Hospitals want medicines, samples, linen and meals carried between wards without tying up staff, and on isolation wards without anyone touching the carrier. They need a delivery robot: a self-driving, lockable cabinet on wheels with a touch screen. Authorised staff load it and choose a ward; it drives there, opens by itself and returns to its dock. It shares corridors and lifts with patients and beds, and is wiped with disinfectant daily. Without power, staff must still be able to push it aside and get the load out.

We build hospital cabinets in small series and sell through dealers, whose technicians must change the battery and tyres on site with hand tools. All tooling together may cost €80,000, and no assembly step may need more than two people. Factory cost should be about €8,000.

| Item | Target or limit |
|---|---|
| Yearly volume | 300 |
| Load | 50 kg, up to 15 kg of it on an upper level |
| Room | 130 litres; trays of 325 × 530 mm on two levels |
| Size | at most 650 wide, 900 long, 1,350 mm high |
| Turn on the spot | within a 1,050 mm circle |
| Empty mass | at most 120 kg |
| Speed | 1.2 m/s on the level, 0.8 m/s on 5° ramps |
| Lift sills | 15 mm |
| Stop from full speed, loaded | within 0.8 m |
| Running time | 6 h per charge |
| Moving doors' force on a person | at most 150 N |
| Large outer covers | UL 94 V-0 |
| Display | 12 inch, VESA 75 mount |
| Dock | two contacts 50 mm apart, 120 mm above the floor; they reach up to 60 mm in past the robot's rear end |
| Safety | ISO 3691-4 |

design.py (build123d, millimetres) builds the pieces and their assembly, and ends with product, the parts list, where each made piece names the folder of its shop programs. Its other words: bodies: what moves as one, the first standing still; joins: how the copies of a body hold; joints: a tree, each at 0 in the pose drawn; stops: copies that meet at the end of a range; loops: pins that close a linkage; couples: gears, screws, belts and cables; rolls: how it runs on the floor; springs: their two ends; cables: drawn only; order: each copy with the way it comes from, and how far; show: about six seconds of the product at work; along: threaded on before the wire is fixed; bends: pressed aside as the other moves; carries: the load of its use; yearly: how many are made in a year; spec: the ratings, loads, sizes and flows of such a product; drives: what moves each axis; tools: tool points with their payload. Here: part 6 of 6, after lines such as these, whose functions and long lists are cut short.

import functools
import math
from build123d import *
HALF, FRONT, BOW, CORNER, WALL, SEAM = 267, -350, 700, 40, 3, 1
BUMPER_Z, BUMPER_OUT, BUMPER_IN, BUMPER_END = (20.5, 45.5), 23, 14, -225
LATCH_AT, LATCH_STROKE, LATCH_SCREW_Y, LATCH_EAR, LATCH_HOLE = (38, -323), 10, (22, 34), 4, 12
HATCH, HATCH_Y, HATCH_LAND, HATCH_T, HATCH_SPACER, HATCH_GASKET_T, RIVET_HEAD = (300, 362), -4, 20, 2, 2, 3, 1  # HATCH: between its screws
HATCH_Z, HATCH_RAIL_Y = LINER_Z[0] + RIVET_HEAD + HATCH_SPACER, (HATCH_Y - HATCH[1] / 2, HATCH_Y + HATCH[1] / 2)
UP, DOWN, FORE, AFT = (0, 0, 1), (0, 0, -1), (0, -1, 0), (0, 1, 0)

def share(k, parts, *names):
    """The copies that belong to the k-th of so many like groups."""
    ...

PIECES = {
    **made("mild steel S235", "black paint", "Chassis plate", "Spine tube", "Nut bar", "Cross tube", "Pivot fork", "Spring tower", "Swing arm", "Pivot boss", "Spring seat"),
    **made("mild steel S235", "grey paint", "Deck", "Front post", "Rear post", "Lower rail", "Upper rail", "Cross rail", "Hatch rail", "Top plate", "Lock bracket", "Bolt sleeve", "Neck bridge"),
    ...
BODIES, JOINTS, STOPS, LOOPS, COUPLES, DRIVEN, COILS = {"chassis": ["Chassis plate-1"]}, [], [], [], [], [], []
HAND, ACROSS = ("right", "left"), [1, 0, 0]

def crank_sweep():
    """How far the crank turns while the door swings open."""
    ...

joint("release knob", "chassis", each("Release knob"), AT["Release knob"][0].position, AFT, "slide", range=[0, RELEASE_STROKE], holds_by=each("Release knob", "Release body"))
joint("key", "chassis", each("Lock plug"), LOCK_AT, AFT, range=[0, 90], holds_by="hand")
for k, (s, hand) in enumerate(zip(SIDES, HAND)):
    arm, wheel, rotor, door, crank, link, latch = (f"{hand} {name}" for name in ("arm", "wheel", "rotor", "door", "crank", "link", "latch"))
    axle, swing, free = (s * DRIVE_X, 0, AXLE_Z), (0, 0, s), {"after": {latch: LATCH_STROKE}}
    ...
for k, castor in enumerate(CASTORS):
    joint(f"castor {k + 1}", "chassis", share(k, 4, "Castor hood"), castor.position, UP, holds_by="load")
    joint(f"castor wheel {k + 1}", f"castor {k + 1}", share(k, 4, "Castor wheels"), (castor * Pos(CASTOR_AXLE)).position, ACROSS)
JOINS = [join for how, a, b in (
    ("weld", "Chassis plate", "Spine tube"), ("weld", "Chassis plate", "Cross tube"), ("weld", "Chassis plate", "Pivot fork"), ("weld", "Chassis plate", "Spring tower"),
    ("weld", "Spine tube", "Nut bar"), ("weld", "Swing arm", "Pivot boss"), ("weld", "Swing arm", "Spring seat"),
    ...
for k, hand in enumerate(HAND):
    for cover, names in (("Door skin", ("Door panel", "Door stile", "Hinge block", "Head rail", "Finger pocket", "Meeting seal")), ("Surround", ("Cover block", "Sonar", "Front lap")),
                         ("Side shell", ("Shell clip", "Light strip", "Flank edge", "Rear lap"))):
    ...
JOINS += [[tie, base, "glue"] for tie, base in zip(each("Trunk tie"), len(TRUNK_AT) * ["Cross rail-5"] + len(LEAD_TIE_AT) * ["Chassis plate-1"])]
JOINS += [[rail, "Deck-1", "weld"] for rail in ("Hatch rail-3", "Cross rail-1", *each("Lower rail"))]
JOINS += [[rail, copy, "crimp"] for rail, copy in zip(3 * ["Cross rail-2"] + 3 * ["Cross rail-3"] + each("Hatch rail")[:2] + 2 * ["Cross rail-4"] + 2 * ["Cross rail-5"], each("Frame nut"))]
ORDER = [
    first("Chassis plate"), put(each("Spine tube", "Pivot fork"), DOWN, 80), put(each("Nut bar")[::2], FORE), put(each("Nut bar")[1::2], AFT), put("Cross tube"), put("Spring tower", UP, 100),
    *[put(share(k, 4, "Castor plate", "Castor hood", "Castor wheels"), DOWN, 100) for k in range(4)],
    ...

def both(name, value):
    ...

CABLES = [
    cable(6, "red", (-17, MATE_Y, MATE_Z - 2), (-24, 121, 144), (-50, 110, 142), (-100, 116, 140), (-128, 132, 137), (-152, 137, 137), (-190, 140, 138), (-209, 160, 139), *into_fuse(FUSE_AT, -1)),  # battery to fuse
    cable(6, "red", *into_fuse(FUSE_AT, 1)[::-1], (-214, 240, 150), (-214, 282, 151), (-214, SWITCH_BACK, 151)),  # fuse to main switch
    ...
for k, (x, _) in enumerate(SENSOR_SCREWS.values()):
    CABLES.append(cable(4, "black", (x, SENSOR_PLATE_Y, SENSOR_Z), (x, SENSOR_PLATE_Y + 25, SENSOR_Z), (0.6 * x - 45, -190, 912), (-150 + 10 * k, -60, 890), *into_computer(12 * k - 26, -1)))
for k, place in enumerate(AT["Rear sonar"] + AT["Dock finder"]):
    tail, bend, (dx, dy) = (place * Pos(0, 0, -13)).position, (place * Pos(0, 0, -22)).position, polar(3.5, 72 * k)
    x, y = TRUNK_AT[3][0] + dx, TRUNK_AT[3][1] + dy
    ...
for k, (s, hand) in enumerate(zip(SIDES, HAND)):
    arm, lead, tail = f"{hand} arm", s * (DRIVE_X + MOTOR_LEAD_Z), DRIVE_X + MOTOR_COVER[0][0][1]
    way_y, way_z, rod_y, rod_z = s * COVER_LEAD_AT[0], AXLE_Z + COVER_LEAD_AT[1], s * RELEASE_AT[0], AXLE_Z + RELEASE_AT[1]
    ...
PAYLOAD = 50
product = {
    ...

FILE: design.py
    "pieces": PIECES, "bodies": BODIES, "joins": JOINS, "joints": JOINTS, "stops": STOPS, "loops": LOOPS, "couples": COUPLES, "springs": COILS, "drives": DRIVEN,
    "bends": [["Door seal-1", f"Door skin {hand}-1"] for hand in HAND],
    "rolls": {"along": list(FORE), "wheels": [[f"{hand} wheel", f"Tyre-{k + 1}"] for k, hand in enumerate(HAND)] + [[f"castor wheel {k + 1}", *share(k, 4, "Castor wheels")] for k in range(4)]},
    "tools": [{"on": "Floor hatch-1", "at": [0, HATCH_Y, HATCH_Z + HATCH_T], "payload_kg": PAYLOAD}],
    "carries": [{"on": ["Floor hatch-1", "Liner wrap-1"], "newtons": 350}, {"on": ["Shelf-1"], "newtons": 150}],
    # Rails: 24 V, 40 A from the battery's connector through fuse and main switch. Behind the contactor, 24 V, 2 x 15 A to the servo drivers' power stages.
    # Behind the 10 A branch fuse, in 1.25 mm2, the power board: it gives the head (black trunk cable) 24 V, 4 A, for the computer 24 V, 3 A and for the display 12 V, 1 A;
    # the brakes 24 V, 2 A, the fan 24 V, and the drivers' logic 24 V, 1 A, so that encoders, CAN and the speed signal stay alive in every stop. The control board makes 5 V, 1 A and 3.3 V.
    # Dock contacts and charging socket feed up to 8 A through an ideal diode each and the 10 A charge fuse to the battery's side of the main switch: switched off, the robot is dead and still charges.
    # Wheel motors, 13.1 A and 30 A in a peak: a servo driver each, orange cable. Encoders, 5 V: its input, grey.
    # Brakes, 0.62 A each: the power board, black, but only while the relay's contact and both drivers' brake outputs are closed. A driver closes its output only while it gives torque,
    # so the brakes are set on a trip, before the drivers are enabled, and whenever the computer parks the robot.
    # Door motors, limited to 0.5 A: a bridge each on the control board, fed only through the relay's contacts; it reads both channels of their encoders.
    # Latches, 0.35 A, and light strips, 0.2 A: its low-side switches. Sonars, dock finder, bolt switches and shut switches: its inputs. A door is locked when its bolt is out and its strike plate is sensed.
    # The safety relay (yellow cables) feeds the lidar and reads its two outputs, the stop button, the front edge, the rear edge in one 8k2 loop with the corner and flank strips, the release knob's switch,
    # both wheels' speed, the dock's voltage and the socket's third pole. With the hand charger plugged in it allows no driving, and on the dock only 0.1 m/s forward.
    # To stop, it takes the drivers' torque off and opens the brakes' contact. Only the stop button and the release knob also open the contactor's coil, and the stop button the doors' supply.
    # The brakes' contact also precharges the drivers, through 47 ohm; the contactor closes 0.5 s after it.
    # The relay picks the lidar's field by the speed: 1 m at 1.2 m/s, where stopping takes 0.6 m. The robot gathers speed at 0.5 m/s2 and takes ramps at 0.8 m/s (0.55 m to stop down 5 degrees).
    # The drivers hold it to 1.2 m/s, and above 1.3 m/s the relay stops it, within 0.7 m. In a lift it turns round and leaves forward; it enters only where the lidar finds a circle of 1050 free.
    # Backward the relay allows 0.15 m/s: the rear edge switches and the robot stands within 27 mm of its 54, 12 mm short of the release knob.
    # In a turn on the spot it allows 0.3 rad/s, 0.13 m/s at the rear corners, and the drivers' current is limited to 120 N there. From a pressed edge or a filled field it allows 0.1 m/s the other way.
    # Without power, the release knob frees both brakes, and the key lifts both bolts, by a Bowden cable each. With power, the cranks pull the doors shut before the bolts lift.
    # Computer, 45 W with all it feeds, and CAN through the control board; to it go the lidar's Ethernet (blue), camera, reader, scanner, display, speakers and antennas.
    # Leads to covers that come off have an in-line plug and a service loop, which are not drawn
    "cables": CABLES,
    "order": ORDER,
    "show": [{"move": {"roll": 600}, "seconds": 2}, {"light": True, "move": both("latch", LATCH_STROKE), "seconds": 0.3}, {"move": both("crank", crank_sweep()), "seconds": 2},
             {"move": both("crank", 0), "seconds": 1.6}, {"move": both("latch", 0), "seconds": 0.3}, {"move": {"roll": 900}, "seconds": 1.2}],
    "spec": {"size": [2 * (HALF + BUMPER_OUT), None, 1205], "grams": 100000, "volts": 24, "watts": 115, "run_hours": 6, "mates": [["Display-1", "VESA 75"]]},
}
